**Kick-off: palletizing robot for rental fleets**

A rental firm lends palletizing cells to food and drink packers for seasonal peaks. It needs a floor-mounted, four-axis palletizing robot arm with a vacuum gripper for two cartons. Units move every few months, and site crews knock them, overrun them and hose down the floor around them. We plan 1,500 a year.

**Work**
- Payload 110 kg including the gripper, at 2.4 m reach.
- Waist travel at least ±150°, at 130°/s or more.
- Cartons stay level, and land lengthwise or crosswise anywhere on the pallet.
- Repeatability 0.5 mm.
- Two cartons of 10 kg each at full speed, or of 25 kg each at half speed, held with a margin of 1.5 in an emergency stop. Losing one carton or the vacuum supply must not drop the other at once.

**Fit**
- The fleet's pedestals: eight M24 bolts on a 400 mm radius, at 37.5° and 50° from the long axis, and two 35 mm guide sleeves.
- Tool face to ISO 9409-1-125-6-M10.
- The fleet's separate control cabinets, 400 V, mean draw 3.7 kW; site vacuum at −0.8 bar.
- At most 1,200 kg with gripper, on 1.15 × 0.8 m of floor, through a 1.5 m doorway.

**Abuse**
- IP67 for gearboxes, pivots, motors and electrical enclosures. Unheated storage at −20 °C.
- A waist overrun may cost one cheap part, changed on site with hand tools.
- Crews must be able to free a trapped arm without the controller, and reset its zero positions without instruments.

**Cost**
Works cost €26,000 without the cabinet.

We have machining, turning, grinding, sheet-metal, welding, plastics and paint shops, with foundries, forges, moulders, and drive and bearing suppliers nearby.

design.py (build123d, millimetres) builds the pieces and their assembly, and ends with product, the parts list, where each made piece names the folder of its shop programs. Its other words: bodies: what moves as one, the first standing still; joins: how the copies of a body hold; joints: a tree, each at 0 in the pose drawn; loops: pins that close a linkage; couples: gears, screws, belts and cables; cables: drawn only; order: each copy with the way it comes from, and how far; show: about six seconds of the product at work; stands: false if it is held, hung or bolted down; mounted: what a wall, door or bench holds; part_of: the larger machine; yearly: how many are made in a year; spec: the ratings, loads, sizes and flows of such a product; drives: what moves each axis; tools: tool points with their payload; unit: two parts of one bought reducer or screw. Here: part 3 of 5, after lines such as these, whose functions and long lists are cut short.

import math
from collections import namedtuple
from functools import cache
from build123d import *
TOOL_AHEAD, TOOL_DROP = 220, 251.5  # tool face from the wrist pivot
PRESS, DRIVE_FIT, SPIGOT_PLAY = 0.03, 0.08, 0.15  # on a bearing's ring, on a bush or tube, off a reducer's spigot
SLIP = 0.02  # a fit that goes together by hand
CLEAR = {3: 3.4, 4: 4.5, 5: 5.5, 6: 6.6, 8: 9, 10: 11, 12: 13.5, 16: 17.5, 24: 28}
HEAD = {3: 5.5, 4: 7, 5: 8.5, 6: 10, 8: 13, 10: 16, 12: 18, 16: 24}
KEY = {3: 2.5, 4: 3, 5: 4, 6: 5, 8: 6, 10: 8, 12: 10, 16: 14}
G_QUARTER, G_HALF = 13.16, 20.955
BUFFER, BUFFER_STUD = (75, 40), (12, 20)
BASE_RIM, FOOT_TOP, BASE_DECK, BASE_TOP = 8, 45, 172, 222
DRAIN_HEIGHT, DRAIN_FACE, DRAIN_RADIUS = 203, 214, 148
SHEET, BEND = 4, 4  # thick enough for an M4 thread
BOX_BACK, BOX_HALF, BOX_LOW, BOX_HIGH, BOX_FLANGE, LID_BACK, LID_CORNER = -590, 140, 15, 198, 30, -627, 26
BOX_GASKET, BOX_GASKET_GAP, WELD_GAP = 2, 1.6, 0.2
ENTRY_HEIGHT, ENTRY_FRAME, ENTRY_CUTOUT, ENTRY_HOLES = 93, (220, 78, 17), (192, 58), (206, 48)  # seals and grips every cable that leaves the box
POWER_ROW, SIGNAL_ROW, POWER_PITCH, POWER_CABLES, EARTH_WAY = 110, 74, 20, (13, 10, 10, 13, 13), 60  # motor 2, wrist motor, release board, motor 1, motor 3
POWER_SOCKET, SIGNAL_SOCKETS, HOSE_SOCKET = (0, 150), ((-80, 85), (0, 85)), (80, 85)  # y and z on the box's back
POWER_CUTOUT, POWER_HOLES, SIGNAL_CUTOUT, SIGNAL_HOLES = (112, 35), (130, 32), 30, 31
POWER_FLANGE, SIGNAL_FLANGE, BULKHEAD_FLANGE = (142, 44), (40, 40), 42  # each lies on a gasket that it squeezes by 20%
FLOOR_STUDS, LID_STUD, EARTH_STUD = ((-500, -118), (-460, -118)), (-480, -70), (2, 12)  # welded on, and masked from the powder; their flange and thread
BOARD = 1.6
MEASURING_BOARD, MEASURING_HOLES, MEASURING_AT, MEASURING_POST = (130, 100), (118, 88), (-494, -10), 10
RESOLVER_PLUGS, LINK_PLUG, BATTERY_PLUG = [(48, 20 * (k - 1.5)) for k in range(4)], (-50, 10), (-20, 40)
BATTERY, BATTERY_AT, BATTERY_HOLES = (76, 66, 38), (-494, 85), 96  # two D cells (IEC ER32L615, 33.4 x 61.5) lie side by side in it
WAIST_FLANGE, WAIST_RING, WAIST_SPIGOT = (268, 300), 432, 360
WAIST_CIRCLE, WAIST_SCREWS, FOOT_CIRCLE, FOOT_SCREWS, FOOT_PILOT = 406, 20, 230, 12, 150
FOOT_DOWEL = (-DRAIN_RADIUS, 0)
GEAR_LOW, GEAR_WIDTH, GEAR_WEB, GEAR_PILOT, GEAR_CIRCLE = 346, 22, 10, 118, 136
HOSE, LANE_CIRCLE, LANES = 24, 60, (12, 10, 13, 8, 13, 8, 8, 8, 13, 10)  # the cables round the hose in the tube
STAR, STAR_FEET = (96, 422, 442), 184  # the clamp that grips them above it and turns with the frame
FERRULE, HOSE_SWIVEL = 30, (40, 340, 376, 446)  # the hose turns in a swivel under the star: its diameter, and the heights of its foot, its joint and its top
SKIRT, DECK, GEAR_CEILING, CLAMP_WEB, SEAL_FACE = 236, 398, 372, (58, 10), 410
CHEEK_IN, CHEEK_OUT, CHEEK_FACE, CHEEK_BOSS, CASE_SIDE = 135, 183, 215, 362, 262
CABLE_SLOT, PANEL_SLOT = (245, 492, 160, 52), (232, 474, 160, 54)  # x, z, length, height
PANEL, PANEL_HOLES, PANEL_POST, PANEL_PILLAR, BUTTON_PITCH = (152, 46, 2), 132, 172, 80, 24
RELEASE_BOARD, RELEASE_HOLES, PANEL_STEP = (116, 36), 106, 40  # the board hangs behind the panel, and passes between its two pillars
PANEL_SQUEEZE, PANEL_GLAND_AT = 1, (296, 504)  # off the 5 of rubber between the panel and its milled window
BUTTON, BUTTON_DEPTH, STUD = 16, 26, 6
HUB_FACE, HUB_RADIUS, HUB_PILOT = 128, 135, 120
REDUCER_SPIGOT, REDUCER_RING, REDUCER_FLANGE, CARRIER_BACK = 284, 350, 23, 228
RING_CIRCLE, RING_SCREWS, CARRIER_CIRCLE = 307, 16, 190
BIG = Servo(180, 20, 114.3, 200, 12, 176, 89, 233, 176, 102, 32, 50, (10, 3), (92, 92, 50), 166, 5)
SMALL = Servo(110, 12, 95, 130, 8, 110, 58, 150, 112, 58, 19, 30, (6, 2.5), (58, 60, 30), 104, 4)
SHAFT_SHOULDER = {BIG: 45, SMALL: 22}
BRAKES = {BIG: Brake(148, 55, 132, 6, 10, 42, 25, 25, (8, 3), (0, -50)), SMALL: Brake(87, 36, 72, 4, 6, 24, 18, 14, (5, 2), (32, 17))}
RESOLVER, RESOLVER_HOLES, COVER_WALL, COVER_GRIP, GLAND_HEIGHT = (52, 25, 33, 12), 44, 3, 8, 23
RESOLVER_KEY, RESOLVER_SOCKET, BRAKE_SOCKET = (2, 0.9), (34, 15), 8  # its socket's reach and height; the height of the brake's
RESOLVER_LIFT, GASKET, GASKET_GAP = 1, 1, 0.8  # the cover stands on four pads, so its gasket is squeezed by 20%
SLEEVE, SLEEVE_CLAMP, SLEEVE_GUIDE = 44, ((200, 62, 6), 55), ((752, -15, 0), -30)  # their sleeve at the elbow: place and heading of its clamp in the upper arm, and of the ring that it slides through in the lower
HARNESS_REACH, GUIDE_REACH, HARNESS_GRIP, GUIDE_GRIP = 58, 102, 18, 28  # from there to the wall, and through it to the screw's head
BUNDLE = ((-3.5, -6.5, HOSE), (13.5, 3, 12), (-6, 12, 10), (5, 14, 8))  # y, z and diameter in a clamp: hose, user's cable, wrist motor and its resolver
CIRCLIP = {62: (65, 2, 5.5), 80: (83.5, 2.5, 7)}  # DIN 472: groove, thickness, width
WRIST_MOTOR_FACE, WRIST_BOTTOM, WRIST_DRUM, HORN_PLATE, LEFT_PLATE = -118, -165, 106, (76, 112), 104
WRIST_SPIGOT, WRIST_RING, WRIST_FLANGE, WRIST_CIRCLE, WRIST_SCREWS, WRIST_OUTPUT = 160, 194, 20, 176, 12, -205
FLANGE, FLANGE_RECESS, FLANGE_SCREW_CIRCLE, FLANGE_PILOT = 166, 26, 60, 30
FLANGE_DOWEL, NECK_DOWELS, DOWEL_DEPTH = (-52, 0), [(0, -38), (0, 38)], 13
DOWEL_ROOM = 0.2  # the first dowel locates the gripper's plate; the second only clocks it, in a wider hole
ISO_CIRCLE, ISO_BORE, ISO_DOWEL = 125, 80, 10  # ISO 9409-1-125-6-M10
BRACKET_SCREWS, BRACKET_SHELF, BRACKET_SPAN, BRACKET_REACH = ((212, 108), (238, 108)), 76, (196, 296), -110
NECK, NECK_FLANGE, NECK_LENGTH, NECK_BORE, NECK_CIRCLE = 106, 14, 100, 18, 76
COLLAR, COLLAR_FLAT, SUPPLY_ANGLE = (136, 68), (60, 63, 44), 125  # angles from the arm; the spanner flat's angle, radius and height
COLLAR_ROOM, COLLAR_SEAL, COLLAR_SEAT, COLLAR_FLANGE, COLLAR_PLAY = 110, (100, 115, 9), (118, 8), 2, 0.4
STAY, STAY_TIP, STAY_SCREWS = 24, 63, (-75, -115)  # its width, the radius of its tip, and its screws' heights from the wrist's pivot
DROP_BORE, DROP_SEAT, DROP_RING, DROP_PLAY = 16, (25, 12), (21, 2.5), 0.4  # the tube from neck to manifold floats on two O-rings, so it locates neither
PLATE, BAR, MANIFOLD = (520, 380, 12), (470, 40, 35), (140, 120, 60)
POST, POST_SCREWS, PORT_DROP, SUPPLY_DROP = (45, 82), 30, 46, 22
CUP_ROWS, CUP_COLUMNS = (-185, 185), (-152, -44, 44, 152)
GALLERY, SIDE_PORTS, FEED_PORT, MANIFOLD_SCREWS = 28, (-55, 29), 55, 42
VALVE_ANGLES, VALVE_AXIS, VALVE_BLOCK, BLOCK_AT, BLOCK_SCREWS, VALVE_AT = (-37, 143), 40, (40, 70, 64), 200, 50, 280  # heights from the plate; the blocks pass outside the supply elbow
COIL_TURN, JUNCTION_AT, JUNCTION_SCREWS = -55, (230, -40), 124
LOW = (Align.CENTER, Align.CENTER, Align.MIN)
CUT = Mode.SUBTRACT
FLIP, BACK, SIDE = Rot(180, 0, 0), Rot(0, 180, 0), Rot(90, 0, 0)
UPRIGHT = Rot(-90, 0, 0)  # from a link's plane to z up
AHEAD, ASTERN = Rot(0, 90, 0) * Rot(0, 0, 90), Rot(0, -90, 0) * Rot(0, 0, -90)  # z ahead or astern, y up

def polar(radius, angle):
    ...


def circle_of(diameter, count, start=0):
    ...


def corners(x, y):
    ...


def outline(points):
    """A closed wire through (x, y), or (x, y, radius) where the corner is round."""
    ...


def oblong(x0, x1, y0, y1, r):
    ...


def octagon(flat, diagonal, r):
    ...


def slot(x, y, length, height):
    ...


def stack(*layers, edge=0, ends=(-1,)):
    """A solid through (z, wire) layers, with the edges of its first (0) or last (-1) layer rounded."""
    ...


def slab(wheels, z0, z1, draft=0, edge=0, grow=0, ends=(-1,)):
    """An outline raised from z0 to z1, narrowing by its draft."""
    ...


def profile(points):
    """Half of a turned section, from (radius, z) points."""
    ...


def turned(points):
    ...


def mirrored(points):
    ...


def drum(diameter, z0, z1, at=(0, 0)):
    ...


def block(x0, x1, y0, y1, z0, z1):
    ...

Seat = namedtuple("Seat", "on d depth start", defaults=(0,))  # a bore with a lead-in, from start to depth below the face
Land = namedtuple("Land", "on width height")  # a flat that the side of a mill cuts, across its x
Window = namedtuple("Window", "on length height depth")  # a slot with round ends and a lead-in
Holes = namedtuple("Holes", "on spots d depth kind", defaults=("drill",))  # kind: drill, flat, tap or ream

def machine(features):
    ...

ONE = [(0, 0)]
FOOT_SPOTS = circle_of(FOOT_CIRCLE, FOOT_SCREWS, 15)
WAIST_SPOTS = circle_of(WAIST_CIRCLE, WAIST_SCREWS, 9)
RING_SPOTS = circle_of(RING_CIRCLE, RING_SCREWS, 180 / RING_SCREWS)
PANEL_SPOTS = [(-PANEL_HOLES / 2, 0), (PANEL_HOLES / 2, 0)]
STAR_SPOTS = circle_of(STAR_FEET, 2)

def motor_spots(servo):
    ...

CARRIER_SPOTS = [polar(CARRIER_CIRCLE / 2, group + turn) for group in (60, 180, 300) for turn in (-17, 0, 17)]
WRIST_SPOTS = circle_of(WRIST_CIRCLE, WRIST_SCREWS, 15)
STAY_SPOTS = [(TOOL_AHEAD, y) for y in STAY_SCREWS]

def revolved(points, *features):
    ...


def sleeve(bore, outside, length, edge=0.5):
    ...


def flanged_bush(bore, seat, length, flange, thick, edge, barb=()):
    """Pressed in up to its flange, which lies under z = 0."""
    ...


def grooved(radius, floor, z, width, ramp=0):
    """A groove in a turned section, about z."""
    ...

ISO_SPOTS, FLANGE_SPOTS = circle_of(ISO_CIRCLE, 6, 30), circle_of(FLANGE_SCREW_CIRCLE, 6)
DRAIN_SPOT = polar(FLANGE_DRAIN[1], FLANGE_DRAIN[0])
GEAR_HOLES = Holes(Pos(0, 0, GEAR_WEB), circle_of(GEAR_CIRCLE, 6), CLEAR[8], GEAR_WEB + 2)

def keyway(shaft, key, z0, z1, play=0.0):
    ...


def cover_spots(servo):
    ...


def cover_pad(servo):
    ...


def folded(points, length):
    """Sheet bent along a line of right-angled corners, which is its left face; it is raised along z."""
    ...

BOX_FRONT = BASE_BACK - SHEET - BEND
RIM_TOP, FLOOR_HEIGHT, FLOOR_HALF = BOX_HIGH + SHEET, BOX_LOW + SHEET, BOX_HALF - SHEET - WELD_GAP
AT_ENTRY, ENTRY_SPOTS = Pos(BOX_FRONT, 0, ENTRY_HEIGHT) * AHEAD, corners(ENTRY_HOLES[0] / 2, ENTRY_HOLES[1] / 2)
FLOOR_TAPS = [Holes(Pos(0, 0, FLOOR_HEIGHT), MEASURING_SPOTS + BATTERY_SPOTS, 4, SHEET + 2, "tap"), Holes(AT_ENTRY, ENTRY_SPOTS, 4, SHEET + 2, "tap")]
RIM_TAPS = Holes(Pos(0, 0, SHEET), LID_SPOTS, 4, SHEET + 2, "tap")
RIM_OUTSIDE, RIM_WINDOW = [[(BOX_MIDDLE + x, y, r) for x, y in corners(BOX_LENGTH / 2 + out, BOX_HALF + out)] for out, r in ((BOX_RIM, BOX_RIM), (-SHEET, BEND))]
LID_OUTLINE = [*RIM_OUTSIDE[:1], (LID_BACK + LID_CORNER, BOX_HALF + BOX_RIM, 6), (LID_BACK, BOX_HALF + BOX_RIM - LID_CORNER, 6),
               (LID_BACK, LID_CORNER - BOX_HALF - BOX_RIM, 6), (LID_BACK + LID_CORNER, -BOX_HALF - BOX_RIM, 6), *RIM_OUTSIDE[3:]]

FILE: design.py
def make_box_floor():
    """Floor and front wall, welded in between the box's sides."""
    with BuildPart() as angle:
        folded([(BOX_BACK + SHEET, FLOOR_HEIGHT), (BOX_FRONT - SHEET, FLOOR_HEIGHT), (BOX_FRONT - SHEET, BOX_HIGH)], 2 * FLOOR_HALF)
    with BuildPart() as floor:
        add(Pos(0, FLOOR_HALF, 0) * SIDE * angle.part)
        fillet(floor.edges().filter_by(Axis.Z).group_by(Axis.X)[0], BEND)
        add(AT_ENTRY * slab(oblong(-ENTRY_CUTOUT[0] / 2, ENTRY_CUTOUT[0] / 2, -ENTRY_CUTOUT[1] / 2, ENTRY_CUTOUT[1] / 2, 3), 1, -5), mode=CUT)
        machine(FLOOR_TAPS)
    return floor.part


def flat(outside, windows, thick, holes):
    with BuildPart() as plate:
        extrude(Face(outline(outside), [outline(window) for window in windows]), amount=thick, dir=(0, 0, 1))
        machine([holes])
    return plate.part


def make_box_rim():
    return flat(RIM_OUTSIDE, [RIM_WINDOW], SHEET, RIM_TAPS)


def make_box_gasket():
    return flat(RIM_OUTSIDE, [RIM_WINDOW], BOX_GASKET, RIM_TAPS._replace(on=Pos(0, 0, BOX_GASKET), d=CLEAR[4], kind="drill"))


def make_box_lid():
    return flat(LID_OUTLINE, [], SHEET, RIM_TAPS._replace(d=CLEAR[4], kind="drill"))


BUTTON_SPOTS = [((k - 1.5) * BUTTON_PITCH, 0) for k in range(4)]
RELEASE_SPOTS = [(-RELEASE_HOLES / 2, 0), (RELEASE_HOLES / 2, 0)]


def make_release_panel():
    with BuildPart() as panel:
        with BuildSketch():
            SlotOverall(*PANEL[:2])
            with Locations(*BUTTON_SPOTS):
                Circle((BUTTON + 0.2) / 2, mode=CUT)
            with Locations(*PANEL_SPOTS, *RELEASE_SPOTS):
                Circle(CLEAR[4] / 2, mode=CUT)
        extrude(amount=PANEL[2])
    return panel.part


TERMINAL_AT, TERMINAL_HOLES = (254, -54), 92  # x and z on the shelf
AT_SHELF = Pos(TERMINAL_AT[0], BRACKET_SHELF + SHEET, TERMINAL_AT[1]) * UPRIGHT
SHELF_TAPS = Holes(AT_SHELF, [(0, -TERMINAL_HOLES / 2), (0, TERMINAL_HOLES / 2)], 4, SHEET + 2, "tap")
BRACKET_TOP = BRACKET_SCREWS[0][1] + 14


def make_dress_bracket():
    face = HORN_PLATE[0] - SHEET
    with BuildPart() as angle:
        folded([(-face, BRACKET_TOP), (-face, BRACKET_SHELF + SHEET), (-BRACKET_REACH, BRACKET_SHELF + SHEET)], BRACKET_SPAN[1] - BRACKET_SPAN[0])
    with BuildPart() as bracket:
        add(Pos(BRACKET_SPAN[0], 0, 0) * Rot(0, 90, 0) * angle.part)
        add([drum(CLEAR[6], face - 1, face + 5, spot) for spot in BRACKET_SCREWS], mode=CUT)
        machine([SHELF_TAPS])
    return bracket.part


COLLAR_MIDDLE = COLLAR_FLANGE + COLLAR[1] / 2 - NECK_LENGTH  # from the tool face
STAY_TOP, STAY_FOOT = STAY_SCREWS[0] + 12, COLLAR_MIDDLE - TOOL_DROP - SHEET / 2


def make_collar_stay():
    """It hangs on the wrist's right side, and its tip lies in the collar's slot."""
    face = HORN_PLATE[1]
    with BuildPart() as angle:
        folded([(-STAY_TIP, STAY_FOOT), (-face - SHEET, STAY_FOOT), (-face - SHEET, STAY_TOP)], STAY)
    with BuildPart() as stay:
        add(Pos(TOOL_AHEAD - STAY / 2, 0, 0) * Rot(0, 90, 0) * angle.part)
        add([drum(CLEAR[6], face - 1, face + SHEET + 1, spot) for spot in STAY_SPOTS], mode=CUT)
    return stay.part


# ================================================================ circuit boards
def board(size, spots):
    with BuildPart() as card:
        with BuildSketch():
            Rectangle(*size)
            with Locations(*spots):
                Circle(4.3 / 2, mode=CUT)
        extrude(amount=BOARD)
    return card.part


MEASURING_FIXINGS = corners(MEASURING_HOLES[0] / 2, MEASURING_HOLES[1] / 2)


def make_measuring_board():
    return board(MEASURING_BOARD, MEASURING_FIXINGS)


def make_release_board():
    return board(RELEASE_BOARD, RELEASE_SPOTS)


# ================================================================ gripper
NECK_SPOTS = corners(*polar(NECK_CIRCLE / 2, 20))
JOURNAL, NECK_SHOULDER = COLLAR_SEAL[0] / 2, COLLAR_MIDDLE + COLLAR[1] / 2 + COLLAR_FLANGE + COLLAR_PLAY
NECK_RECESS = (JOURNAL, JOURNAL - 2, COLLAR_MIDDLE, 14, 5)  # its ramps lead a seal's lip over the cross holes
NECK_SECTION = [(0, 6), (0, COLLAR_MIDDLE + 8), (NECK_BORE / 2, COLLAR_MIDDLE + 8), (NECK_BORE / 2, DROP_SEAT[1] - NECK_LENGTH), (DROP_SEAT[0] / 2, DROP_SEAT[1] - NECK_LENGTH), (DROP_SEAT[0] / 2, 2 - NECK_LENGTH),
                (DROP_SEAT[0] / 2 + 1, -NECK_LENGTH), (JOURNAL - 1, -NECK_LENGTH), (JOURNAL, 3 - NECK_LENGTH), *grooved(*NECK_RECESS), (JOURNAL, NECK_SHOULDER), (NECK / 2, NECK_SHOULDER),
                (NECK / 2, -NECK_FLANGE, 1), (FLANGE / 2 - 1, -NECK_FLANGE), (FLANGE / 2, 1 - NECK_FLANGE), (FLANGE / 2, -1), (FLANGE / 2 - 1, 0), (ISO_BORE / 2 - 0.02, 0, 0.4), (ISO_BORE / 2 - 0.02, 5), (ISO_BORE / 2 - 1, 6)]
NECK_HOLES = [Holes(Location(), ISO_SPOTS, CLEAR[10], NECK_FLANGE + 2), Holes(Location(), [(ISO_CIRCLE / 2, 0)], ISO_DOWEL, NECK_FLANGE + 1, "ream")]
NECK_JIG = [Holes(Pos(0, 0, -NECK_LENGTH) * FLIP, NECK_SPOTS, 10, 20, "tap"), Holes(Pos(0, 0, -NECK_LENGTH) * FLIP, NECK_DOWELS, ISO_DOWEL, DOWEL_DEPTH, "ream"),
            *[Holes(Rot(0, 0, turn) * Pos(NECK_RECESS[1], 0, COLLAR_MIDDLE) * AHEAD, ONE, 12, NECK_RECESS[1] - 6) for turn in (90, 270)]]
SEAL_FLOOR = COLLAR[1] / 2 - COLLAR_SEAT[1] - 1 - COLLAR_SEAL[2]
COLLAR_END = [(COLLAR_ROOM / 2, SEAL_FLOOR), (COLLAR_SEAL[1] / 2, SEAL_FLOOR), (COLLAR_SEAL[1] / 2, SEAL_FLOOR + COLLAR_SEAL[2] - 0.5), (COLLAR_SEAT[0] / 2, SEAL_FLOOR + COLLAR_SEAL[2] + 1),
              (COLLAR_SEAT[0] / 2, COLLAR[1] / 2 - 1), (COLLAR_SEAT[0] / 2 + 1, COLLAR[1] / 2), (COLLAR[0] / 2 - 1, COLLAR[1] / 2), (COLLAR[0] / 2, COLLAR[1] / 2 - 1)]
COLLAR_SECTION = [*COLLAR_END, *mirrored(COLLAR_END)]
SUPPLY_PORT = Rot(0, 0, SUPPLY_ANGLE) * Pos(COLLAR[0] / 2 - 2, 0) * AHEAD
COLLAR_PORT = [Holes(SUPPLY_PORT * Pos(0, 0, 2), ONE, 32, 2, "flat"), Holes(SUPPLY_PORT, ONE, G_HALF, 17, "tap")]
COLLAR_SLOT = Window(Pos(0, -COLLAR[0] / 2) * SIDE * Rot(0, 0, 90), 40, STAY + 0.4, COLLAR[0] / 2 - STAY_TIP + 1)
COLLAR_LAND = Land(Rot(0, 0, COLLAR_FLAT[0]) * Pos(COLLAR_FLAT[1], 0, (COLLAR_FLAT[2] - COLLAR[1]) / 2) * AHEAD, 54, COLLAR_FLAT[2])
COLLAR_BUSH = flanged_bush(2 * JOURNAL + COLLAR_PLAY, *COLLAR_SEAT, 2 * COLLAR_FLAT[1] - 1, COLLAR_FLANGE, 0.5)
DROP_LENGTH = PLATE[2] + BAR[2] + 2 * DROP_SEAT[1] - 1
DROP_RECESSES = [((DROP_SEAT[0] - DROP_PLAY) / 2, DROP_RING[0] / 2, z, 3.2) for z in (5.5, DROP_LENGTH - 5.5)]
DROP_SLEEVE = sleeve(DROP_BORE, DROP_SEAT[0] - DROP_PLAY, DROP_LENGTH, 1)
DROP_SECTION = [*DROP_SLEEVE[:3], *grooved(*DROP_RECESSES[0]), *grooved(*DROP_RECESSES[1]), *DROP_SLEEVE[3:]]
CUP_SPOTS = [(x, y) for y in CUP_COLUMNS for x in CUP_ROWS]
POST_SPOTS, BLOCK_SPOTS, JUNCTION_SPOTS = [(-POST_SCREWS / 2, 0), (POST_SCREWS / 2, 0)], *[[(0, -span / 2), (0, span / 2)] for span in (BLOCK_SCREWS, JUNCTION_SCREWS)]
AT_BLOCKS = [Rot(0, 0, turn) * Pos(BLOCK_AT, 0) for turn in VALVE_ANGLES]
PLATE_TOP = Pos(0, 0, PLATE[2])
FITTING_SPOTS = [tuple((on * Pos(*spot)).position)[:2] for on, spots in [*[(on, BLOCK_SPOTS) for on in AT_BLOCKS], (Pos(*JUNCTION_AT), JUNCTION_SPOTS)] for spot in spots]
PLATE_HOLES = [Holes(PLATE_TOP, [(x + u, y) for x, y in CUP_SPOTS for u, _ in POST_SPOTS], CLEAR[6], PLATE[2] + 1), Holes(PLATE_TOP, NECK_SPOTS, CLEAR[10], PLATE[2] + 1),
               Holes(PLATE_TOP, FITTING_SPOTS, 6, PLATE[2] + 3, "tap"), Holes(PLATE_TOP, NECK_DOWELS[:1], ISO_DOWEL, PLATE[2] + 1, "ream"), Holes(PLATE_TOP, NECK_DOWELS[1:], ISO_DOWEL + DOWEL_ROOM, PLATE[2] + 1)]
PLATE_WAYS = Holes(PLATE_TOP, [(0, 0), *[polar(BLOCK_AT, turn) for turn in VALVE_ANGLES]], DROP_SEAT[0] + 3, PLATE[2] + 1)  # for the drop tube and the two feed tubes
BAR_HOLES = [Holes(Location(), [(x + u, 0) for x in CUP_ROWS for u, _ in POST_SPOTS], CLEAR[6], BAR[2] + 2), Holes(Pos(0, 0, -BAR[2]) * FLIP, [(-MANIFOLD_SCREWS, 0), (MANIFOLD_SCREWS, 0)], 6, 14, "tap")]
POST_PORT, POST_FOOT = Pos(POST[0] / 2, 0, -PORT_DROP) * AHEAD, Pos(0, 0, -POST[1]) * FLIP
POST_HOLES = [Holes(Location(), POST_SPOTS, 6, 16, "tap"), Holes(POST_PORT, ONE, G_QUARTER, 11, "tap"), Holes(POST_PORT, ONE, 9, POST[0] / 2 + 5), Holes(POST_FOOT, ONE, G_QUARTER, 13, "tap"), Holes(POST_FOOT, ONE, 7, POST[1] - PORT_DROP)]
MANIFOLD_SIDES = [Rot(0, 0, turn) * Pos(MANIFOLD[1] / 2, 0, -PORT_DROP) * AHEAD for turn in (-90, 90)]
MANIFOLD_ENDS = [Rot(0, 0, turn) * Pos(MANIFOLD[0] / 2, 0, -PORT_DROP) * AHEAD for turn in (180, 0)]
MANIFOLD_SUPPLIES = [side * Pos(0, PORT_DROP - SUPPLY_DROP) for side in MANIFOLD_SIDES]
SIDE_SPOTS, END_SPOTS, MANIFOLD_SPOTS = [(x, 0) for x in (*SIDE_PORTS, FEED_PORT)], [(-GALLERY, 0), (GALLERY, 0)], corners(MANIFOLD_SCREWS, CUP_COLUMNS[2])
MANIFOLD_SEAT = Seat(Location(), *DROP_SEAT)
# The upper passage shares the supply between the two non-return valves. Under it lie two galleries, each fed by one valve and leading to four cups.
MANIFOLD_HOLES = [Holes(Location(), MANIFOLD_SPOTS, CLEAR[6], MANIFOLD[2] + 2), Holes(Location(), ONE, NECK_BORE, SUPPLY_DROP + 4),
                  *[hole for on in MANIFOLD_SUPPLIES for hole in (Holes(on, ONE, G_HALF, 16, "tap"), Holes(on, ONE, 16, MANIFOLD[1] / 2 - 4))],
                  *[hole for on in MANIFOLD_ENDS for hole in (Holes(on, END_SPOTS, G_QUARTER, 11, "tap"), Holes(on, END_SPOTS, 11, MANIFOLD[0] / 2 + 2))],
                  *[hole for on in MANIFOLD_SIDES for hole in (Holes(on, SIDE_SPOTS, G_QUARTER, 11, "tap"), Holes(on, SIDE_SPOTS, 9, MANIFOLD[1] / 2 - GALLERY + 2))]]
BLOCK_PORT, BLOCK_TOP = Pos(VALVE_BLOCK[0] / 2, 0, VALVE_AXIS) * AHEAD, Pos(0, 0, VALVE_BLOCK[2])
BLOCK_HOLES = [*[hole for on in (BLOCK_TOP, FLIP) for hole in (Holes(on, BLOCK_SPOTS, CLEAR[6], VALVE_BLOCK[2] / 2 + 2), Holes(on, ONE, G_QUARTER, 11, "tap"), Holes(on, ONE, 11, VALVE_BLOCK[2] / 2 + 2))],
               Holes(BLOCK_PORT, ONE, G_HALF, 16, "tap")]  # the valve's passage leads down to its gallery, and up to the switch
HANGING = (Align.CENTER, Align.CENTER, Align.MAX)


def make_gripper_neck():
    return revolved(NECK_SECTION, *NECK_HOLES, *NECK_JIG)


def make_neck_collar():
    return revolved(COLLAR_SECTION, *COLLAR_PORT, COLLAR_SLOT, COLLAR_LAND)


def make_collar_bush():
    return revolved(COLLAR_BUSH)


def make_drop_tube():
    return revolved(DROP_SECTION)


def make_gripper_plate():
    with BuildPart() as plate:
        with BuildSketch():
            RectangleRounded(*PLATE[:2], 10)
        extrude(amount=PLATE[2])
        machine([PLATE_WAYS, *PLATE_HOLES])
    return plate.part


def drilled_bar(size, holes, align=HANGING):
    with BuildPart() as bar:
        Box(*size, align=align)
        machine(holes)
    return bar.part


def make_gripper_bar():
    return drilled_bar(BAR, BAR_HOLES)


def make_cup_post():
    return drilled_bar((POST[0], *POST), POST_HOLES)


def make_manifold():
    return drilled_bar(MANIFOLD, [MANIFOLD_SEAT, *MANIFOLD_HOLES])


def make_valve_block():
    return drilled_bar(VALVE_BLOCK, BLOCK_HOLES, LOW)


# ================================================================ bought: fasteners, bearings and seals
def hexagon(across, z0, z1, mode=Mode.ADD, on=Location()):
    extrude(Face(on * Pos(0, 0, min(z0, z1)) * outline(circle_of(across * 2 / math.sqrt(3), 6))), amount=abs(z1 - z0), dir=Plane(on).z_dir, mode=mode)


def shank(d, length):
    return [(0, -length), (d / 2 - 0.6, -length), (d / 2, 0.6 - length)]


@cache
def make_cap_screw(d, length):
    with BuildPart() as screw:
        revolve(profile([*shank(d, length), (d / 2, 0), (HEAD[d] / 2, 0), (HEAD[d] / 2, 0.9 * d), (0.44 * HEAD[d], d), (0, d)]), Axis.Z)
        hexagon(KEY[d], 0.45 * d, d, CUT)
    return screw.part


def make_sunk_screw(d, length):
    with BuildPart() as screw:
        revolve(profile([*shank(d, length), (d / 2, -0.62 * d), (1.12 * d, 0), (0, 0)]), Axis.Z)
        hexagon(d - 4, -0.44 * d, 0, CUT)
    return screw.part


def make_clamp_screw(length):
    with BuildPart() as screw:
        revolve(profile([*shank(8, length), (4, 0), (7, 0), (7, 3, 2), (2.9, 4.4), (0, 4.4)]), Axis.Z)
        hexagon(5, 1.8, 4.4, CUT)
    return screw.part


LOCK_SCREW = 25


def make_lock_screw():
    with BuildPart() as screw:
        revolve(profile([*shank(10, LOCK_SCREW), (5, 0), (0, 0)]), Axis.Z)
        hexagon(5, -7.8, 0, CUT)
    return screw.part


def make_floor_bolt():
    with BuildPart() as bolt:
        add(drum(24, 2 - FOOT_TOP, 0))  # down to the mounting plane: the rest lies in the cell's pedestal
        add(drum(44, 0, 4))
        hexagon(36, 4, 19)
    return bolt.part


def make_dowel(d, length):
    return revolved([(0, 0), (d / 2 - 1, 0), (d / 2, 1), (d / 2, length - 1), (d / 2 - 1, length), (0, length)])


def make_washer(bore, outside, thick):
    return revolved([(bore / 2, 0), (outside / 2, 0), (outside / 2, thick), (bore / 2, thick)])


def make_standoff(length):
    with BuildPart() as post:
        hexagon(7, 0, length)
        add(drum(4, -STUD, 0))
        add(drum(4, length - 8, length), mode=CUT)
    return post.part


def make_o_ring(bore, cord):
    with BuildPart() as ring:
        Torus((bore + cord) / 2, cord / 2)
    return ring.part


def make_lock_nut(thread, outside, width):
    with BuildPart() as nut:
        revolve(profile([(thread / 2, 0), (outside / 2 - 4.5, 0), (outside / 2, 2.5), (outside / 2, width), (thread / 2, width)]), Axis.Z)
        with PolarLocations(outside / 2, 4):
            Box(5, 6, 2 * width, mode=CUT)
    return nut.part


def make_lip_seal(shaft, outside, width):
    r, room = shaft / 2, (outside - shaft) / 2
    lip = min(width, 1.6 * room)
    ring = [(0.93, 0), (1, 0.1), (1, 0.9), (0.93, 1), (0.78, 1), (0.78, 0.28)]
    edge = [(0.3, 0.28), (0.25, 0.42), (0.4, 0.6), (0.36, 0.88), (0.23, 0.95), (0, 0.72), (0.2, 0.28), (0.22, 0)]
    return revolved([(r + a * room, b * width) for a, b in ring] + [(r + a * lip, b * width) for a, b in edge])


def make_taper_cup(t):
    slope = math.tan(math.radians(t.angle))
    return revolved([(0.04 - t.apex * slope, 0), (t.outside / 2, 0, 1.2), (t.outside / 2, t.cup), (0.04 + (t.cup - t.apex) * slope, t.cup)])


def make_taper_cone(t):
    half = math.radians(t.angle - t.lean)
    slope, long = math.tan(math.radians(t.lean) - half), 0.68 * t.inner
    low, high = t.width - 0.87 * t.inner, t.width - 0.19 * t.inner
    r_low, r_high, roller = (low - t.apex) * slope + 0.1, (high - t.apex) * slope + 0.1, 2 * t.middle * math.tan(half)
    with BuildPart() as cone:
        revolve(profile([(t.bore / 2, t.width - t.inner, 1), (r_low + 0.12 * roller, t.width - t.inner), (r_low + 0.12 * roller, low), (r_low, low), (r_high, high), (r_high + 0.35 * roller, high),
                         (r_high + 0.35 * roller, t.width), (t.bore / 2, t.width, 1.2)]), Axis.Z)
        with Locations(*[Rot(0, 0, 360 * k / t.rollers) * Pos(0, 0, t.apex) * Rot(0, t.lean, 0) * Pos(0, 0, t.middle) for k in range(t.rollers)]):
            Cone((t.middle - long / 2) * math.tan(half), (t.middle + long / 2) * math.tan(half), long)
    return cone.part


def make_inner_ring(bore, outside, width):
    """A sealed bearing's inner ring, with its rolling set."""
    r, room = bore / 2, (outside - bore) / 2
    return revolved([(r, 0, 1), (r + 0.32 * room, 0), (r + 0.32 * room, 0.15 * width), (r + 0.74 * room, 0.15 * width, 2), (r + 0.74 * room, 0.85 * width, 2), (r + 0.32 * room, 0.85 * width), (r + 0.32 * room, width), (r, width, 1)])


def make_outer_ring(bore, outside, width):
    r, room = bore / 2, (outside - bore) / 2
    seal, race = r + 0.32 * room + 0.05, r + 0.74 * room + 0.05
    lips = [(r + 0.7 * room, 0), (r + 0.7 * room, 0.6), (seal, 0.6), (seal, 0.15 * width - 0.05), (race, 0.15 * width - 0.05)]
    return revolved([(outside / 2, 0, 1), (outside / 2, width, 1), *[(x, width - z) for x, z in lips], *reversed(lips)])


def make_circlip(bore):
    groove, thick, wide = CIRCLIP[bore]
    with BuildPart() as clip:
        with BuildSketch():
            Circle(groove / 2)
            with Locations((0, -0.2 * wide)):
                Circle(groove / 2 - 0.8 * wide, mode=CUT)
            with Locations((-7, 4.6 - groove / 2), (7, 4.6 - groove / 2)):
                Circle(3.4)
                Circle(1.25, mode=CUT)
            Rectangle(8, groove, align=(Align.CENTER, Align.MAX), mode=CUT)
        extrude(amount=thick)
    return clip.part


def make_screw_plug(d, length, collar, key):
    with BuildPart() as plug:
        revolve(profile([*shank(d, length), (d / 2, 0), (collar / 2, 0), (collar / 2, 3.5), (collar / 2 - 0.5, 4), (0, 4)]), Axis.Z)
        hexagon(key, -3, 4, CUT)
    return plug.part


def make_oil_coupling():
    with BuildPart() as coupling:
        revolve(profile([*shank(G_HALF, 14), (G_HALF / 2, 0), (12, 0), (12, 10), (15, 10), (15, 32, 4), (0, 32)]), Axis.Z)
        hexagon(27, 0, 9)
    return coupling.part


def make_buffer():
    return revolved([*shank(*BUFFER_STUD), (BUFFER_STUD[0] / 2, 0), (BUFFER[0] / 2, 0), (BUFFER[0] / 2, 3), (BUFFER[0] / 2 - 2, BUFFER[1], 5), (0, BUFFER[1])])


# ================================================================ bought: motors, brakes and resolvers. The flange lies on z = 0, the shaft points to -z
MOTOR_BOX, BOX_GLANDS = (-37, 37, 40, 104, 90, 148), ((-16, 10), (14, 8))  # the wrist motor's terminal box; x and cable of its glands
MOTOR_SOCKETS = (106, 116)  # the two keyed sockets in it
MOTOR_PLUG = (-81.5, 6)  # x and height of the keyed plug on a large motor's back


def make_motor(s):
    half, flute = s.body / 2, s.circle / 2 / math.sqrt(2) - s.screw
    brake, back = BRAKES[s], s.length - GASKET_GAP
    register = (brake.outside + SLIP) / 2  # it centres the brake, whose rim centres the resolver: 0.02 off the shaft at most
    with BuildPart() as motor:
        add(slab(octagon(s.flange / 2, s.circle / 2 + 1.2 * s.screw, 4), 0, s.plate))
        add(slab(octagon(half, s.corner, 6), s.plate, back))
        add(slab(octagon(*s.cover[:2], 14), s.length - 12, back))
        add([drum(cover_pad(s), back, s.length, spot) for spot in cover_spots(s)])
        add([slab(oblong(*sorted((x * flute, x * s.body)), *sorted((y * flute, y * s.body)), 0.6 * s.screw), s.plate, s.length - 26) for x, y in corners(1, 1)], mode=CUT)
        add(drum(s.spigot - PRESS, -4, 0))
        if s == BIG:
            add(block(MOTOR_PLUG[0] - 4.5, MOTOR_PLUG[0] + 4.5, -10, 10, back, s.length + MOTOR_PLUG[1]))
        else:
            add(slab(oblong(*MOTOR_BOX[:4], 5), *MOTOR_BOX[4:]))
            add([drum(20, MOTOR_BOX[4] - 18, MOTOR_BOX[4], (x, 82)) for x, _ in BOX_GLANDS])
            add([drum(d + 1, MOTOR_BOX[4] - 18, MOTOR_BOX[4] + 10, (x, 82)) for x, d in BOX_GLANDS], mode=CUT)
            add([block(-33, 33, 60, 100, MOTOR_BOX[4] + 4, MOTOR_BOX[5] - 4), block(6, 20, 42, 62, 120, MOTOR_BOX[5] - 4), block(6, 20, 42, 52, 120, s.length)], mode=CUT)  # the way of the leads
            add([block(x - 9, x + 9, 59, 90, *MOTOR_SOCKETS) for x, _ in BOX_GLANDS])
            add(block(-40, 40, 97, 98, MOTOR_BOX[4] - 1, MOTOR_BOX[5] + 1) - block(-35, 35, 97, 98, MOTOR_BOX[4] + 1, MOTOR_BOX[5] - 1), mode=CUT)  # the seam of its lid
        front, journal, gap, end = SHAFT_SHOULDER[s] / 2 + 0.05, s.shaft / 2 + 1.55, s.rotor / 2 + 1, s.pocket - 0.2 * s.pocket
        revolve(profile([(0, -5), (front, -5), (front, s.plate + 8), (gap, s.plate + 8), (gap, end), (journal, end), (journal, s.pocket), (register, s.pocket),
                         (register, s.pocket + 3 * brake.disc), (brake.outside / 2 + 2, s.pocket + 3 * brake.disc + 4), (brake.outside / 2 + 2, s.length + 1), (0, s.length + 1)]), Axis.Z, mode=CUT)
        add(drum(s.spigot + 12, 0, 2.3) - drum(s.spigot + 4, 0, 2.3), mode=CUT)
        add([drum(CLEAR[s.screw], -1, s.plate + 1, spot) for spot in motor_spots(s)], mode=CUT)
        add([drum(brake.screw, s.pocket - 14, s.pocket, spot) for spot in circle_of(brake.circle, 3, 90)], mode=CUT)
        add([drum(s.cover_screw, s.length - 15, s.length, spot) for spot in cover_spots(s)], mode=CUT)
    return motor.part


END_SCREW = {BIG: 12, SMALL: 6}


def make_rotor(s):
    brake, front, journal, end = BRAKES[s], SHAFT_SHOULDER[s] / 2, s.shaft / 2 + 1.5, s.pocket - 0.2 * s.pocket
    top, hub, stub = s.pocket + brake.length, brake.bore / 2 - 0.01, RESOLVER[3] / 2
    with BuildPart() as rotor:
        revolve(profile([(0, -s.reach), (s.shaft / 2 - 1.01, -s.reach), (s.shaft / 2 - 0.01, 1 - s.reach), (s.shaft / 2 - 0.01, -6), (front, -6), (front, s.plate + 8.05), (s.rotor / 2, s.plate + 8.05), (s.rotor / 2, end - 0.05),
                         (journal, end - 0.05), (journal, s.pocket + 0.05), (hub, s.pocket + 0.05), (hub, top), (stub, top), (stub, top + RESOLVER[1]), (0, top + RESOLVER[1])]), Axis.Z)
        add([keyway(s.shaft, s.key, 3 - s.reach, -9), keyway(brake.bore, brake.key, s.pocket + 2, s.pocket + brake.hub_length - 2), keyway(RESOLVER[3], RESOLVER_KEY, top + 3, top + 16)])
        add(drum(END_SCREW[s], -s.reach, 2.4 * END_SCREW[s] + 4 - s.reach), mode=CUT)
    return rotor.part


THIN_NUT = 3
RESOLVER_SPOTS = [(-RESOLVER_HOLES / 2, 0), (RESOLVER_HOLES / 2, 0)]


def make_brake(b):
    spots = circle_of(b.circle, 3, 90)
    with BuildPart() as brake:
        revolve(profile([(b.hub / 2 + 0.5, b.disc + 0.05), (b.outside / 2 - 0.5, b.disc + 0.05), (b.outside / 2 - 0.5, 1.8 * b.disc), (b.outside / 2, 1.8 * b.disc + 0.3), (b.outside / 2, b.length, 1.5),
                         (b.bore / 2 + 2, b.length), (b.bore / 2 + 2, b.hub_length + 0.5), (b.hub / 2 + 0.5, b.hub_length + 0.5)]), Axis.Z)
        add([drum(1.8 * b.screw, 0, b.disc + 1, spot) for spot in spots])
        add(Pos(0, 0, b.length - 1) * turned(sleeve(RESOLVER[0] + SLIP, RESOLVER[0] + 6, 4)))
        add(Pos(*b.socket) * block(-4, 4, -4, 4, b.length - 1, b.length + BRAKE_SOCKET))
        add([drum(b.screw + 0.4, 0, b.length, spot) for spot in spots], mode=CUT)
        add([drum(3, b.length - 8, b.length, spot) for spot in RESOLVER_SPOTS], mode=CUT)
    return brake.part


def make_brake_disc(b):
    rim = b.circle / 2 - b.screw - 1
    with BuildPart() as disc:
        revolve(profile([(b.bore / 2, 0.05), (rim, 0.05), (rim, b.disc), (b.hub / 2, b.disc), (b.hub / 2, b.hub_length), (b.bore / 2, b.hub_length)]), Axis.Z)
        add(keyway(b.bore, b.key, 0, b.hub_length, 0.03), mode=CUT)
    return disc.part


def make_resolver():
    outside, length, bore, _ = RESOLVER
    with BuildPart() as stator:
        revolve(profile([(bore / 2, 0), (outside / 2, 0), (outside / 2, 20), (bore / 2 + 2, 20), (bore / 2 + 2, length), (bore / 2, length)]), Axis.Z)
        add(block(-8, 8, -RESOLVER_SOCKET[0], 4 - outside / 2, RESOLVER_SOCKET[1] - 5, RESOLVER_SOCKET[1] + 5))
        add([drum(CLEAR[3], 0, length, spot) for spot in RESOLVER_SPOTS], mode=CUT)
    return stator.part


def make_resolver_rotor():
    with BuildPart() as rotor:
        revolve(profile(sleeve(RESOLVER[3], RESOLVER[2] - 0.8, RESOLVER[1] - THIN_NUT - RESOLVER_LIFT)), Axis.Z)
        add(keyway(RESOLVER[3], RESOLVER_KEY, 0, RESOLVER[1], SLIP), mode=CUT)
    return rotor.part


GLAND_LENGTH, GLAND_HOLES = 26, ((-5, 13), (7.5, 8))


def make_cable_gland():
    with BuildPart() as gland:
        revolve(profile([*shank(32, 8), (16, 0), (17, 0), (17, GLAND_LENGTH, 5), (0, GLAND_LENGTH)]), Axis.Z)
        hexagon(34, 0, 5)
        hexagon(34, 10, 19)
        add([drum(d + 1, -8, GLAND_LENGTH, (x, 0)) for x, d in GLAND_HOLES], mode=CUT)
    return gland.part


def make_panel_gland():
    with BuildPart() as gland:
        revolve(profile([*shank(20, 8), (10, 0), (11, 0), (11, GLAND_LENGTH, 4), (0, GLAND_LENGTH)]), Axis.Z)
        hexagon(24, 0, 5)
        hexagon(24, 10, 19)
        add(drum(POWER_CABLES[2] + 0.4, -8, GLAND_LENGTH), mode=CUT)
    return gland.part


# ================================================================ bought: two-stage cycloidal reducers, each a case, a carrier and an input gear
def ring_gear(bore, z0, z1, pins, pin):
    """The rib inside a reducer's case, with its ring of pins."""
    add(drum(bore + 40, z0, z1) - drum(bore, z0, z1))
    add([drum(pin, z0, z1, spot) for spot in circle_of(bore, pins)])

def cycloid_discs(diameter, z0, z1, lobes, pin):
    """Two lobed discs, half a lobe apart."""
    for k, (low, high) in enumerate([(z0 + 1, (z0 + z1) / 2 - 0.5), ((z0 + z1) / 2 + 0.5, z1 - 1)]):
        step = 360 / lobes
        rim = [Edge.make_three_point_arc(*[polar(diameter / 2 - pin / 4 + way * pin / 4 * (i == 1), (n + (k + half + i / 2) / 2) * step) for i in range(3)]) for n in range(lobes) for half, way in ((0, 1), (1, -1))]
        extrude(Face(Pos(0, 0, low) * Wire(rim)), amount=high - low, dir=(0, 0, 1))


def planets(circle, diameter, z0, z1):
    """The first stage's three gears, on their crankshafts."""
    add([drum(0.3 * diameter, z0 - 3, z1 + 1, spot) for spot in circle_of(circle, 3)])
    add([drum(diameter, z0, z1, spot) for spot in circle_of(circle, 3)])


HUB_RINGS, FOOT_RINGS = (133, 219), (165, 315)  # O-rings inside and outside a carrier's screws


def face_grooves(bores, z):
    return [(bore / 2 + r, z + up) for bore in bores for r, up in ((-0.5, 0), (-0.5, 2.3), (3.5, 2.3), (3.5, 0))]


def make_shoulder_case():
    r, top = (REDUCER_SPIGOT - SPIGOT_PLAY) / 2, CHEEK_FACE + REDUCER_FLANGE
    with BuildPart() as case:
        revolve(profile([(119, CHEEK_IN), (r - 1, CHEEK_IN), (r, CHEEK_IN + 1), (r, CHEEK_FACE), (REDUCER_RING / 2, CHEEK_FACE), (REDUCER_RING / 2, top, 2), (r, top), (r, top + 2), (r - 2.3, top + 2), (r - 2.3, top + 6),
                         (r, top + 6), (r, top + 8), (119, top + 8)]), Axis.Z)
        ring_gear(222, 160, 205, 40, 9)
        add([drum(CLEAR[12], CHEEK_FACE, top, spot) for spot in RING_SPOTS], mode=CUT)
    return case.part


def make_shoulder_carrier():
    with BuildPart() as carrier:
        revolve(profile([(0, HUB_FACE - 6), (HUB_PILOT / 2 - 1, HUB_FACE - 6), ((HUB_PILOT - SPIGOT_PLAY) / 2, HUB_FACE - 5), ((HUB_PILOT - SPIGOT_PLAY) / 2, HUB_FACE),
                         *face_grooves(HUB_RINGS, HUB_FACE), (118.95, HUB_FACE), (118.95, 159.95), (84, 159.95), (84, 205.05),
                         (118.95, 205.05), (118.95, CARRIER_BACK), (17, CARRIER_BACK), (17, 208), (0, 208)]), Axis.Z)
        cycloid_discs(212, 160, 205, 39, 7)
        planets(120, 88, CARRIER_BACK + 2, CARRIER_BACK + 14)
        add([drum(CLEAR[16], HUB_FACE - 1, CARRIER_BACK + 1, spot) for spot in CARRIER_SPOTS], mode=CUT)
        add(drum(12, HUB_FACE, HUB_FACE + 16, (CARRIER_CIRCLE / 2, 0)), mode=CUT)
    return carrier.part


INPUT_GEAR = {BIG: (48, 31, 96), SMALL: (30, 16, 64)}  # sleeve, pinion, how far its end stands from the motor


def make_input_gear(s):
    outside, pinion, length = INPUT_GEAR[s]
    with BuildPart() as gear:
        revolve(profile([(s.shaft / 2, -7), (outside / 2, -7), (outside / 2, -s.reach - 4), (pinion / 2, -s.reach - 6), (pinion / 2, -length), (CLEAR[END_SCREW[s]] / 2, -length),
                         (CLEAR[END_SCREW[s]] / 2, -s.reach), (s.shaft / 2, -s.reach)]), Axis.Z)
        add(keyway(s.shaft, s.key, -s.reach, 0, 0.03), mode=CUT)
    return gear.part


def make_waist_case():
    r, (low, high) = (WAIST_SPIGOT - SPIGOT_PLAY) / 2, WAIST_FLANGE
    with BuildPart() as case:
        revolve(profile([(165, BASE_TOP + 4), (190, BASE_TOP + 4), (190, low - 12), (WAIST_RING / 2, low - 12, 2), (WAIST_RING / 2, high), (r, high), (r, high + 10), (r - 2.3, high + 10), (r - 2.3, high + 14), (r, high + 14),
                         (r, high + 33), (r - 1, high + 34), (165, high + 34)]), Axis.Z)
        ring_gear(316, 255, 300, 52, 10)
        add([drum(CLEAR[12], low, high, spot) for spot in WAIST_SPOTS], mode=CUT)
        add([Rot(0, 0, math.degrees(math.atan2(y, x))) * slab(slot(WAIST_CIRCLE / 2 + 10, 0, 44, 24), low - 13, low) for x, y in WAIST_SPOTS], mode=CUT)  # scallops for the screws' heads
    return case.part


def make_waist_carrier():
    with BuildPart() as carrier:
        revolve(profile([(52, BASE_TOP - 6), (FOOT_PILOT / 2 - 1, BASE_TOP - 6), ((FOOT_PILOT - SPIGOT_PLAY) / 2, BASE_TOP - 5), ((FOOT_PILOT - SPIGOT_PLAY) / 2, BASE_TOP), *face_grooves(FOOT_RINGS, BASE_TOP),
                         (164.95, BASE_TOP), (164.95, 254.95), (128, 254.95), (128, 300.05), (164.95, 300.05), (164.95, 322), (76, 322), (76, 318), (82, 318), (82, 306), (76, 306), (76, 290), (52, 290)]), Axis.Z)
        cycloid_discs(305, 255, 300, 51, 8)
        planets(236, 82, 324, 336)
        add([drum(104, 250, 290), drum(152, 290, 301)], mode=CUT)
        add([drum(16, BASE_TOP, BASE_TOP + 30, spot) for spot in FOOT_SPOTS], mode=CUT)
        add([drum(10, BASE_TOP, 256, (DRAIN_RADIUS, 0)), drum(12, BASE_TOP, BASE_TOP + 16, FOOT_DOWEL)], mode=CUT)
    return carrier.part


def make_waist_input():
    with BuildPart() as hub:
        revolve(profile([(54, 290.05), (75.95, 290.05), (75.95, 306.05), (81.95, 306.05), (81.95, 317.95), (75.95, 317.95), (75.95, GEAR_LOW), ((GEAR_PILOT - PRESS) / 2, GEAR_LOW), ((GEAR_PILOT - PRESS) / 2, GEAR_LOW + 8), (54, GEAR_LOW + 8)]), Axis.Z)
        add([drum(8, GEAR_LOW - 19, GEAR_LOW, spot) for spot in GEAR_HOLES.spots], mode=CUT)
    return hub.part


def make_wrist_case():
    r, low = (WRIST_SPIGOT - SPIGOT_PLAY) / 2, WRIST_BOTTOM - WRIST_FLANGE
    with BuildPart() as case:
        revolve(profile([(66, WRIST_OUTPUT + 2), (r, WRIST_OUTPUT + 2), (r, low), (WRIST_RING / 2, low, 2), (WRIST_RING / 2, WRIST_BOTTOM), (r, WRIST_BOTTOM), (r, WRIST_BOTTOM + 5), (r - 2.3, WRIST_BOTTOM + 5),
                         (r - 2.3, WRIST_BOTTOM + 9), (r, WRIST_BOTTOM + 9), (r, WRIST_BOTTOM + 14), (r - 1, WRIST_BOTTOM + 15), (66, WRIST_BOTTOM + 15)]), Axis.Z)
        add(drum(140, -186, -166) - drum(124, -186, -166))
        add([drum(5, -186, -166, spot) for spot in circle_of(124, 30)])
        add([drum(CLEAR[8], low, WRIST_BOTTOM, spot) for spot in WRIST_SPOTS], mode=CUT)
    return case.part


def make_wrist_carrier():
    with BuildPart() as carrier:
        revolve(profile([(0, WRIST_OUTPUT - 6), (FLANGE_PILOT / 2 - 1, WRIST_OUTPUT - 6), ((FLANGE_PILOT - PRESS) / 2, WRIST_OUTPUT - 5), ((FLANGE_PILOT - PRESS) / 2, WRIST_OUTPUT), (65.95, WRIST_OUTPUT), (65.95, -186.05),
                         (44, -186.05), (44, -165.95), (65.95, -165.95), (65.95, -151), (16, -151), (16, -157), (0, -157)]), Axis.Z)
        cycloid_discs(118, -186, -166, 29, 4)
        add(drum(17, -191, -150), mode=CUT)
        add([drum(10, WRIST_OUTPUT, WRIST_OUTPUT + 17, spot) for spot in FLANGE_SPOTS], mode=CUT)
        add([drum(ISO_DOWEL, WRIST_OUTPUT, WRIST_OUTPUT + DOWEL_DEPTH, FLANGE_DOWEL), drum(8, WRIST_OUTPUT, -186, DRAIN_SPOT)], mode=CUT)
    return carrier.part


# ================================================================ bought: electrics and air
def socket_flange(size, thick):
    return slab(oblong(-size[0] / 2, size[0] / 2, -size[1] / 2, size[1] / 2, 4), 0, thick)


def make_power_gasket():
    with BuildPart() as gasket:
        add(socket_flange(POWER_FLANGE, GASKET))
        add(socket_flange(POWER_CUTOUT, GASKET), mode=CUT)
        add([drum(CLEAR[4], 0, GASKET, spot) for spot in corners(POWER_HOLES[0] / 2, POWER_HOLES[1] / 2)], mode=CUT)
    return gasket.part


def make_signal_gasket():
    with BuildPart() as gasket:
        add(socket_flange(SIGNAL_FLANGE, GASKET))
        add([drum(SIGNAL_CUTOUT, 0, GASKET), *[drum(CLEAR[4], 0, GASKET, spot) for spot in corners(SIGNAL_HOLES / 2, SIGNAL_HOLES / 2)]], mode=CUT)
    return gasket.part


def make_power_socket():
    with BuildPart() as socket:
        add(socket_flange(POWER_FLANGE, 4))
        add(slab(oblong(-58, 58, -21, 21, 5), 4, 28))
        add(slab(oblong(-52, 52, -16, 16, 2), -14, 0))
        add(slab(oblong(-54, 54, -17, 17, 3), 10, 28), mode=CUT)
        add([drum(2.5, 10, 24, ((x + 0.5) * 12, y)) for x in range(-4, 4) for y in (-8, 0, 8)])
        add([drum(CLEAR[4], 0, 4, spot) for spot in corners(POWER_HOLES[0] / 2, POWER_HOLES[1] / 2)], mode=CUT)
    return socket.part


def make_signal_socket():
    with BuildPart() as socket:
        add(socket_flange(SIGNAL_FLANGE, 4))
        add(drum(SIGNAL_CUTOUT - 1, -14, 22))
        add(drum(SIGNAL_CUTOUT - 5, 8, 22), mode=CUT)
        add(block(-1.5, 1.5, 10, 13, 8, 22))  # its key
        add([drum(CLEAR[4], 0, 4, spot) for spot in corners(SIGNAL_HOLES / 2, SIGNAL_HOLES / 2)], mode=CUT)
    return socket.part


def make_hose_bulkhead():
    with BuildPart() as union:
        revolve(profile([(8, -20), (12.2, -20), (12.2, -40), (14, -40), (14, -16), (16, -16), (16, 0), (BULKHEAD_FLANGE / 2, 0), (BULKHEAD_FLANGE / 2, 2), (12, 2), (12, 36), (8, 36)]), Axis.Z)
        hexagon(36, 2, 10)
        add(drum(16, -40, 36), mode=CUT)
    return union.part


def make_thin_nut(d, across, height):
    with BuildPart() as nut:
        hexagon(across, 0, height)
        add(drum(d, 0, height), mode=CUT)
    return nut.part


def make_push_button():
    r = BUTTON / 2
    return revolved([(0, -BUTTON_DEPTH), (r - 1, -BUTTON_DEPTH), (r - 1, -15), (r, -15), (r, 0), (r + 1, 0), (r + 1, 1.5), (r + 0.5, 2), (r - 2, 2), (r - 2, 2.3), (0, 2.3)])


EARTH_TAG, EARTH_WASHER = (26, 2.8), (6.4, 11, 0.7)  # from its screw to its barrel's end, and the barrel's radius; the serrated washer on it


def make_earth_tag():
    length, r = EARTH_TAG
    with BuildPart() as tag:
        add([drum(12, 0, 1), block(0, 14, -r + 0.5, r - 0.5, 0, 1), Pos(0, 0, r + 0.1) * AHEAD * drum(2 * r, 12, length)])
        add(drum(6.4, 0, 1), mode=CUT)
    return tag.part


def make_earth_stud():
    flange, length = EARTH_STUD
    return revolved([(0, 0), (6.5, 0), (6.5, flange), (3, flange), (3, flange + length - 0.6), (2.4, flange + length), (0, flange + length)])


def harness_post(ring, reach):
    add(drum(16, ring - 2, reach))
    add(drum(8, reach - 16, reach), mode=CUT)


def make_harness_clamp():
    """A hinged ring round x, on a tapped post along z. Its split rubber insert is drawn shut on the cables: free, each way is 1 smaller. It is closed on the bench and drawn in with the harness."""
    with BuildPart() as clamp:
        add(AHEAD * drum(SLEEVE + 3, -10, 10))
        harness_post(SLEEVE / 2 + 1.5, HARNESS_REACH)
        add([AHEAD * drum(d, -10, 10, (y, z)) for y, z, d in BUNDLE], mode=CUT)
    return clamp.part


def make_sleeve_guide():
    """A split ring with two bell mouths round x, on a tapped post along z."""
    r = SLEEVE / 2 + 1.5
    with BuildPart() as guide:
        add(AHEAD * turned([(r, -12, 7), (r + 8, -12), (r + 8, 12), (r, 12, 7)]))
        harness_post(r + 4, GUIDE_REACH)
    return guide.part


def make_hose_swivel():
    body, _, joint, top = HOSE_SWIVEL
    return revolved([(13, joint + 1), (body / 2, joint + 1, 2), (body / 2, STAR[1]), (FERRULE / 2, STAR[1]), (FERRULE / 2, top), (HOSE / 2 + 0.2, top), (HOSE / 2 + 0.2, top - 20), (8, top - 20), (8, joint + 34),
                     (16, joint + 34), (16, joint + 22), (13, joint + 22)])


def make_swivel_spindle():
    _, foot, joint, _ = HOSE_SWIVEL
    return revolved([(8, foot + 20), (HOSE / 2 + 0.2, foot + 20), (HOSE / 2 + 0.2, foot), (FERRULE / 2, foot), (FERRULE / 2, joint), (12.95, joint), (12.95, joint + 22.05), (15.95, joint + 22.05),
                     (15.95, joint + 33.95), (8, joint + 33.95)])


LANE_SPOTS = circle_of(LANE_CIRCLE, len(LANES))
STAR_EAR = STAR[1] + 8


def make_cable_star():
    with BuildPart() as star:
        add([drum(*STAR), slab(slot(0, 0, STAR_FEET + 22, 22), STAR[1], STAR_EAR), *[drum(20, DECK, STAR[1], spot) for spot in STAR_SPOTS]])
        add([drum(FERRULE, *STAR[1:]), *[drum(d + 0.4, *STAR[1:], spot) for d, spot in zip(LANES, LANE_SPOTS)]], mode=CUT)
        add([drum(CLEAR[8], DECK, STAR_EAR, spot) for spot in STAR_SPOTS], mode=CUT)
    return star.part


POWER_WAYS = [(POWER_PITCH * (k - 2), POWER_ROW) for k in range(len(POWER_CABLES))]  # y and z
SIGNAL_WAYS = [(MEASURING_AT[1] + y, SIGNAL_ROW) for _, y in RESOLVER_PLUGS]
USER_WAY, HOSE_WAY = [(-x, z) for x, z in (SIGNAL_SOCKETS[0], HOSE_SOCKET)]


def make_entry_frame():
    width, height, depth = ENTRY_FRAME
    ways = [*zip(POWER_CABLES, POWER_WAYS), *[(8, spot) for spot in SIGNAL_WAYS], (LANES[0], USER_WAY), (HOSE, HOSE_WAY), (4, (EARTH_WAY, POWER_ROW))]
    with BuildPart() as frame:
        add(slab(oblong(-width / 2, width / 2, -height / 2, height / 2, 16), 0, depth, edge=2))
        add([drum(d + 0.4, 0, depth, (y, z - ENTRY_HEIGHT)) for d, (y, z) in ways], mode=CUT)
        add([drum(CLEAR[4], 0, depth, spot) for spot in ENTRY_SPOTS], mode=CUT)
    return frame.part


def make_panel_seal():
    with BuildPart() as seal:
        add(slab(slot(0, 0, *PANEL_SLOT[2:]), -2, PANEL[2] + 2, grow=PANEL_SQUEEZE))
        add([slab(slot(0, 0, *PANEL[:2]), 0, PANEL[2]), slab(slot(0, 0, *PANEL[:2]), -2, PANEL[2] + 2, grow=-3)], mode=CUT)
    return seal.part


def make_battery():
    x, y = BATTERY[0] / 2, BATTERY[1] / 2
    with BuildPart() as pack:
        add(slab(oblong(-55, 55, -y, y, 4), 0, 4))
        add(slab(oblong(-x, x, -y, y, 6), 4, BATTERY[2], edge=4))
        add([drum(CLEAR[4], 0, 4, (way * BATTERY_HOLES / 2, 0)) for way in (1, -1)], mode=CUT)
    return pack.part


TERMINAL_HEIGHT, HOLDER_AT, HOLDER_EYE = 62, (24, 28), 52


def make_terminal_box():
    with BuildPart() as box:
        add(slab(oblong(-32, 32, -52, 52, 4), 0, 4))
        add(slab(oblong(-38, 38, -40, 40, 5), 4, TERMINAL_HEIGHT, edge=3))
        add([block(x - 1, x + 1, 37, 41, 12, 44) for x in range(-28, 29, 8)], mode=CUT)
        add([drum(CLEAR[4], 0, 4, spot) for spot in SHELF_TAPS.spots], mode=CUT)
        add(drum(8, TERMINAL_HEIGHT - 14, TERMINAL_HEIGHT, HOLDER_AT), mode=CUT)
    return box.part


def make_loop_holder():
    with BuildPart() as holder:
        revolve(profile([*shank(8, 12), (4, 0), (9, 0), (9, HOLDER_EYE - 22), (0, HOLDER_EYE - 22)]), Axis.Z)
        hexagon(19, 0, 8)
        add(slab(oblong(-22, 22, -26, 26, 5), HOLDER_EYE - 24, HOLDER_EYE + 24, edge=4))
        add(Pos(0, 0, HOLDER_EYE) * AHEAD * drum(30, -30, 30), mode=CUT)
    return holder.part


TAIL_END, HOSE_SEAT, HOSE_ELBOW, VALVE_HOSE = 34, 14, (27, 38), 32  # the elbow: out from the valve, down to its ferrule's end
ELBOW_TURN, CHECK_VALVE, CUP_TUBE, FEED_TUBE = -100, 44, 10, 12


def make_hose_tail():
    with BuildPart() as tail:
        revolve(profile([(7.3, -13), (G_HALF / 2 - 1, -13), (G_HALF / 2, -12), (G_HALF / 2, 0), (11, 0), (11, 8), (VALVE_HOSE / 2 + 2, 8), (VALVE_HOSE / 2 + 2, TAIL_END),
                         (VALVE_HOSE / 2 + 0.2, TAIL_END), (VALVE_HOSE / 2 + 0.2, HOSE_SEAT), (7.3, HOSE_SEAT)]), Axis.Z)
        hexagon(26, 0, 8)
        add(drum(14.6, -13, 34), mode=CUT)
    return tail.part


def make_hose_elbow():
    reach, drop = HOSE_ELBOW
    down = Pos(0, 0, reach) * SIDE
    with BuildPart() as elbow:
        revolve(profile([*shank(G_HALF, 13), (G_HALF / 2, 0), (12, 0), (12, reach + 13, 5), (0, reach + 13)]), Axis.Z)
        hexagon(27, 0, 8)
        add(down * turned([(0, 0), (11, 0), (11, 14), (VALVE_HOSE / 2 + 2, 14), (VALVE_HOSE / 2 + 2, drop), (0, drop)]))
        add([drum(14.6, -13, reach + 8), down * drum(14, 0, drop), down * drum(VALVE_HOSE + 0.4, drop - 20, drop)], mode=CUT)
    return elbow.part


SUPPLY_ELBOW = (84, 126)  # out from the collar, up to the hose


def make_supply_elbow():
    reach, rise = SUPPLY_ELBOW
    way = Wire([Edge.make_line((0, 0, 12), (0, 0, reach - 30)), Edge.make_tangent_arc((0, 0, reach - 30), (0, 0, 1), (0, 30, reach)), Edge.make_line((0, 30, reach), (0, 40, reach))])
    pipe = lambda d: Solid.sweep(Face(Wire([Edge.make_circle(d / 2, Plane((0, 0, 12)))])), way)
    with BuildPart() as elbow:
        revolve(profile([*shank(G_HALF, 13), (G_HALF / 2, 0), (12, 0), (12, 12), (0, 12)]), Axis.Z)
        hexagon(27, 0, 10)
        add(pipe(38))
        add(Pos(0, 0, reach) * UPRIGHT * turned([(0, 40), (24, 40), (24, 46), (22, 46), (22, 84), (24, 84), (24, 92), (17, 96), (14, rise), (0, rise)]))
        add([drum(15, -13, 12), pipe(15), Pos(0, 0, reach) * UPRIGHT * drum(15, 40, rise), Pos(0, 0, reach) * UPRIGHT * drum(24.4, rise - 20, rise)], mode=CUT)
    return elbow.part


def make_check_valve():
    with BuildPart() as valve:
        revolve(profile([*shank(G_HALF, 13), (G_HALF / 2, 0), (13, 0), (13, CHECK_VALVE), (0, CHECK_VALVE)]), Axis.Z)
        hexagon(27, 0, 12)
        hexagon(27, CHECK_VALVE - 14, CHECK_VALVE)
        add([drum(14.6, -13, CHECK_VALVE), drum(G_HALF, CHECK_VALVE - 15, CHECK_VALVE)], mode=CUT)
    return valve.part


VALVE_NOSE, VALVE_END, VALVE_VENT, PUSH_IN = BLOCK_AT + VALVE_BLOCK[0] / 2 - VALVE_AT, 56, 32, 18


def make_vacuum_valve():
    with BuildPart() as valve:
        add(AHEAD * turned([(0, VALVE_NOSE - 13), (G_HALF / 2, VALVE_NOSE - 13), (G_HALF / 2, VALVE_NOSE), (21, VALVE_NOSE), (21, -50), (26, -48), (26, -26), (29, -20), (29, 20), (26, 26), (26, 46), (21, 48),
                            (21, VALVE_END), (0, VALVE_END)]))
        add([hexagon_nut(54, z, z + 16) for z in (-46, 28)])
        revolve(profile([(0, 0), (24, 0), (24, 34), (30, 40), (30, 48), (0, 48)]), Axis.Z)
        add(SIDE * drum(22, 0, VALVE_VENT))
        add([AHEAD * drum(15, VALVE_NOSE - 13, VALVE_END), AHEAD * drum(G_HALF, VALVE_END - 15, VALVE_END), SIDE * drum(G_QUARTER, VALVE_VENT - 11, VALVE_VENT)], mode=CUT)
    return valve.part


def hexagon_nut(across, z0, z1):
    return AHEAD * stack(*[(z, outline(circle_of(across * 2 / math.sqrt(3), 6))) for z in (z0, z1)])


def make_valve_coil():
    with BuildPart() as coil:
        add(drum(68, 48, 72))
        add(slab(oblong(-84, -30, -20, 20, 4), 50, 92, edge=3) - drum(66, 72, 93))
    return coil.part


def make_valve_actuator():
    return revolved([(0, 72), (32, 72), (32, 144), (34, 144), (34, 152, 3), (0, 152)])
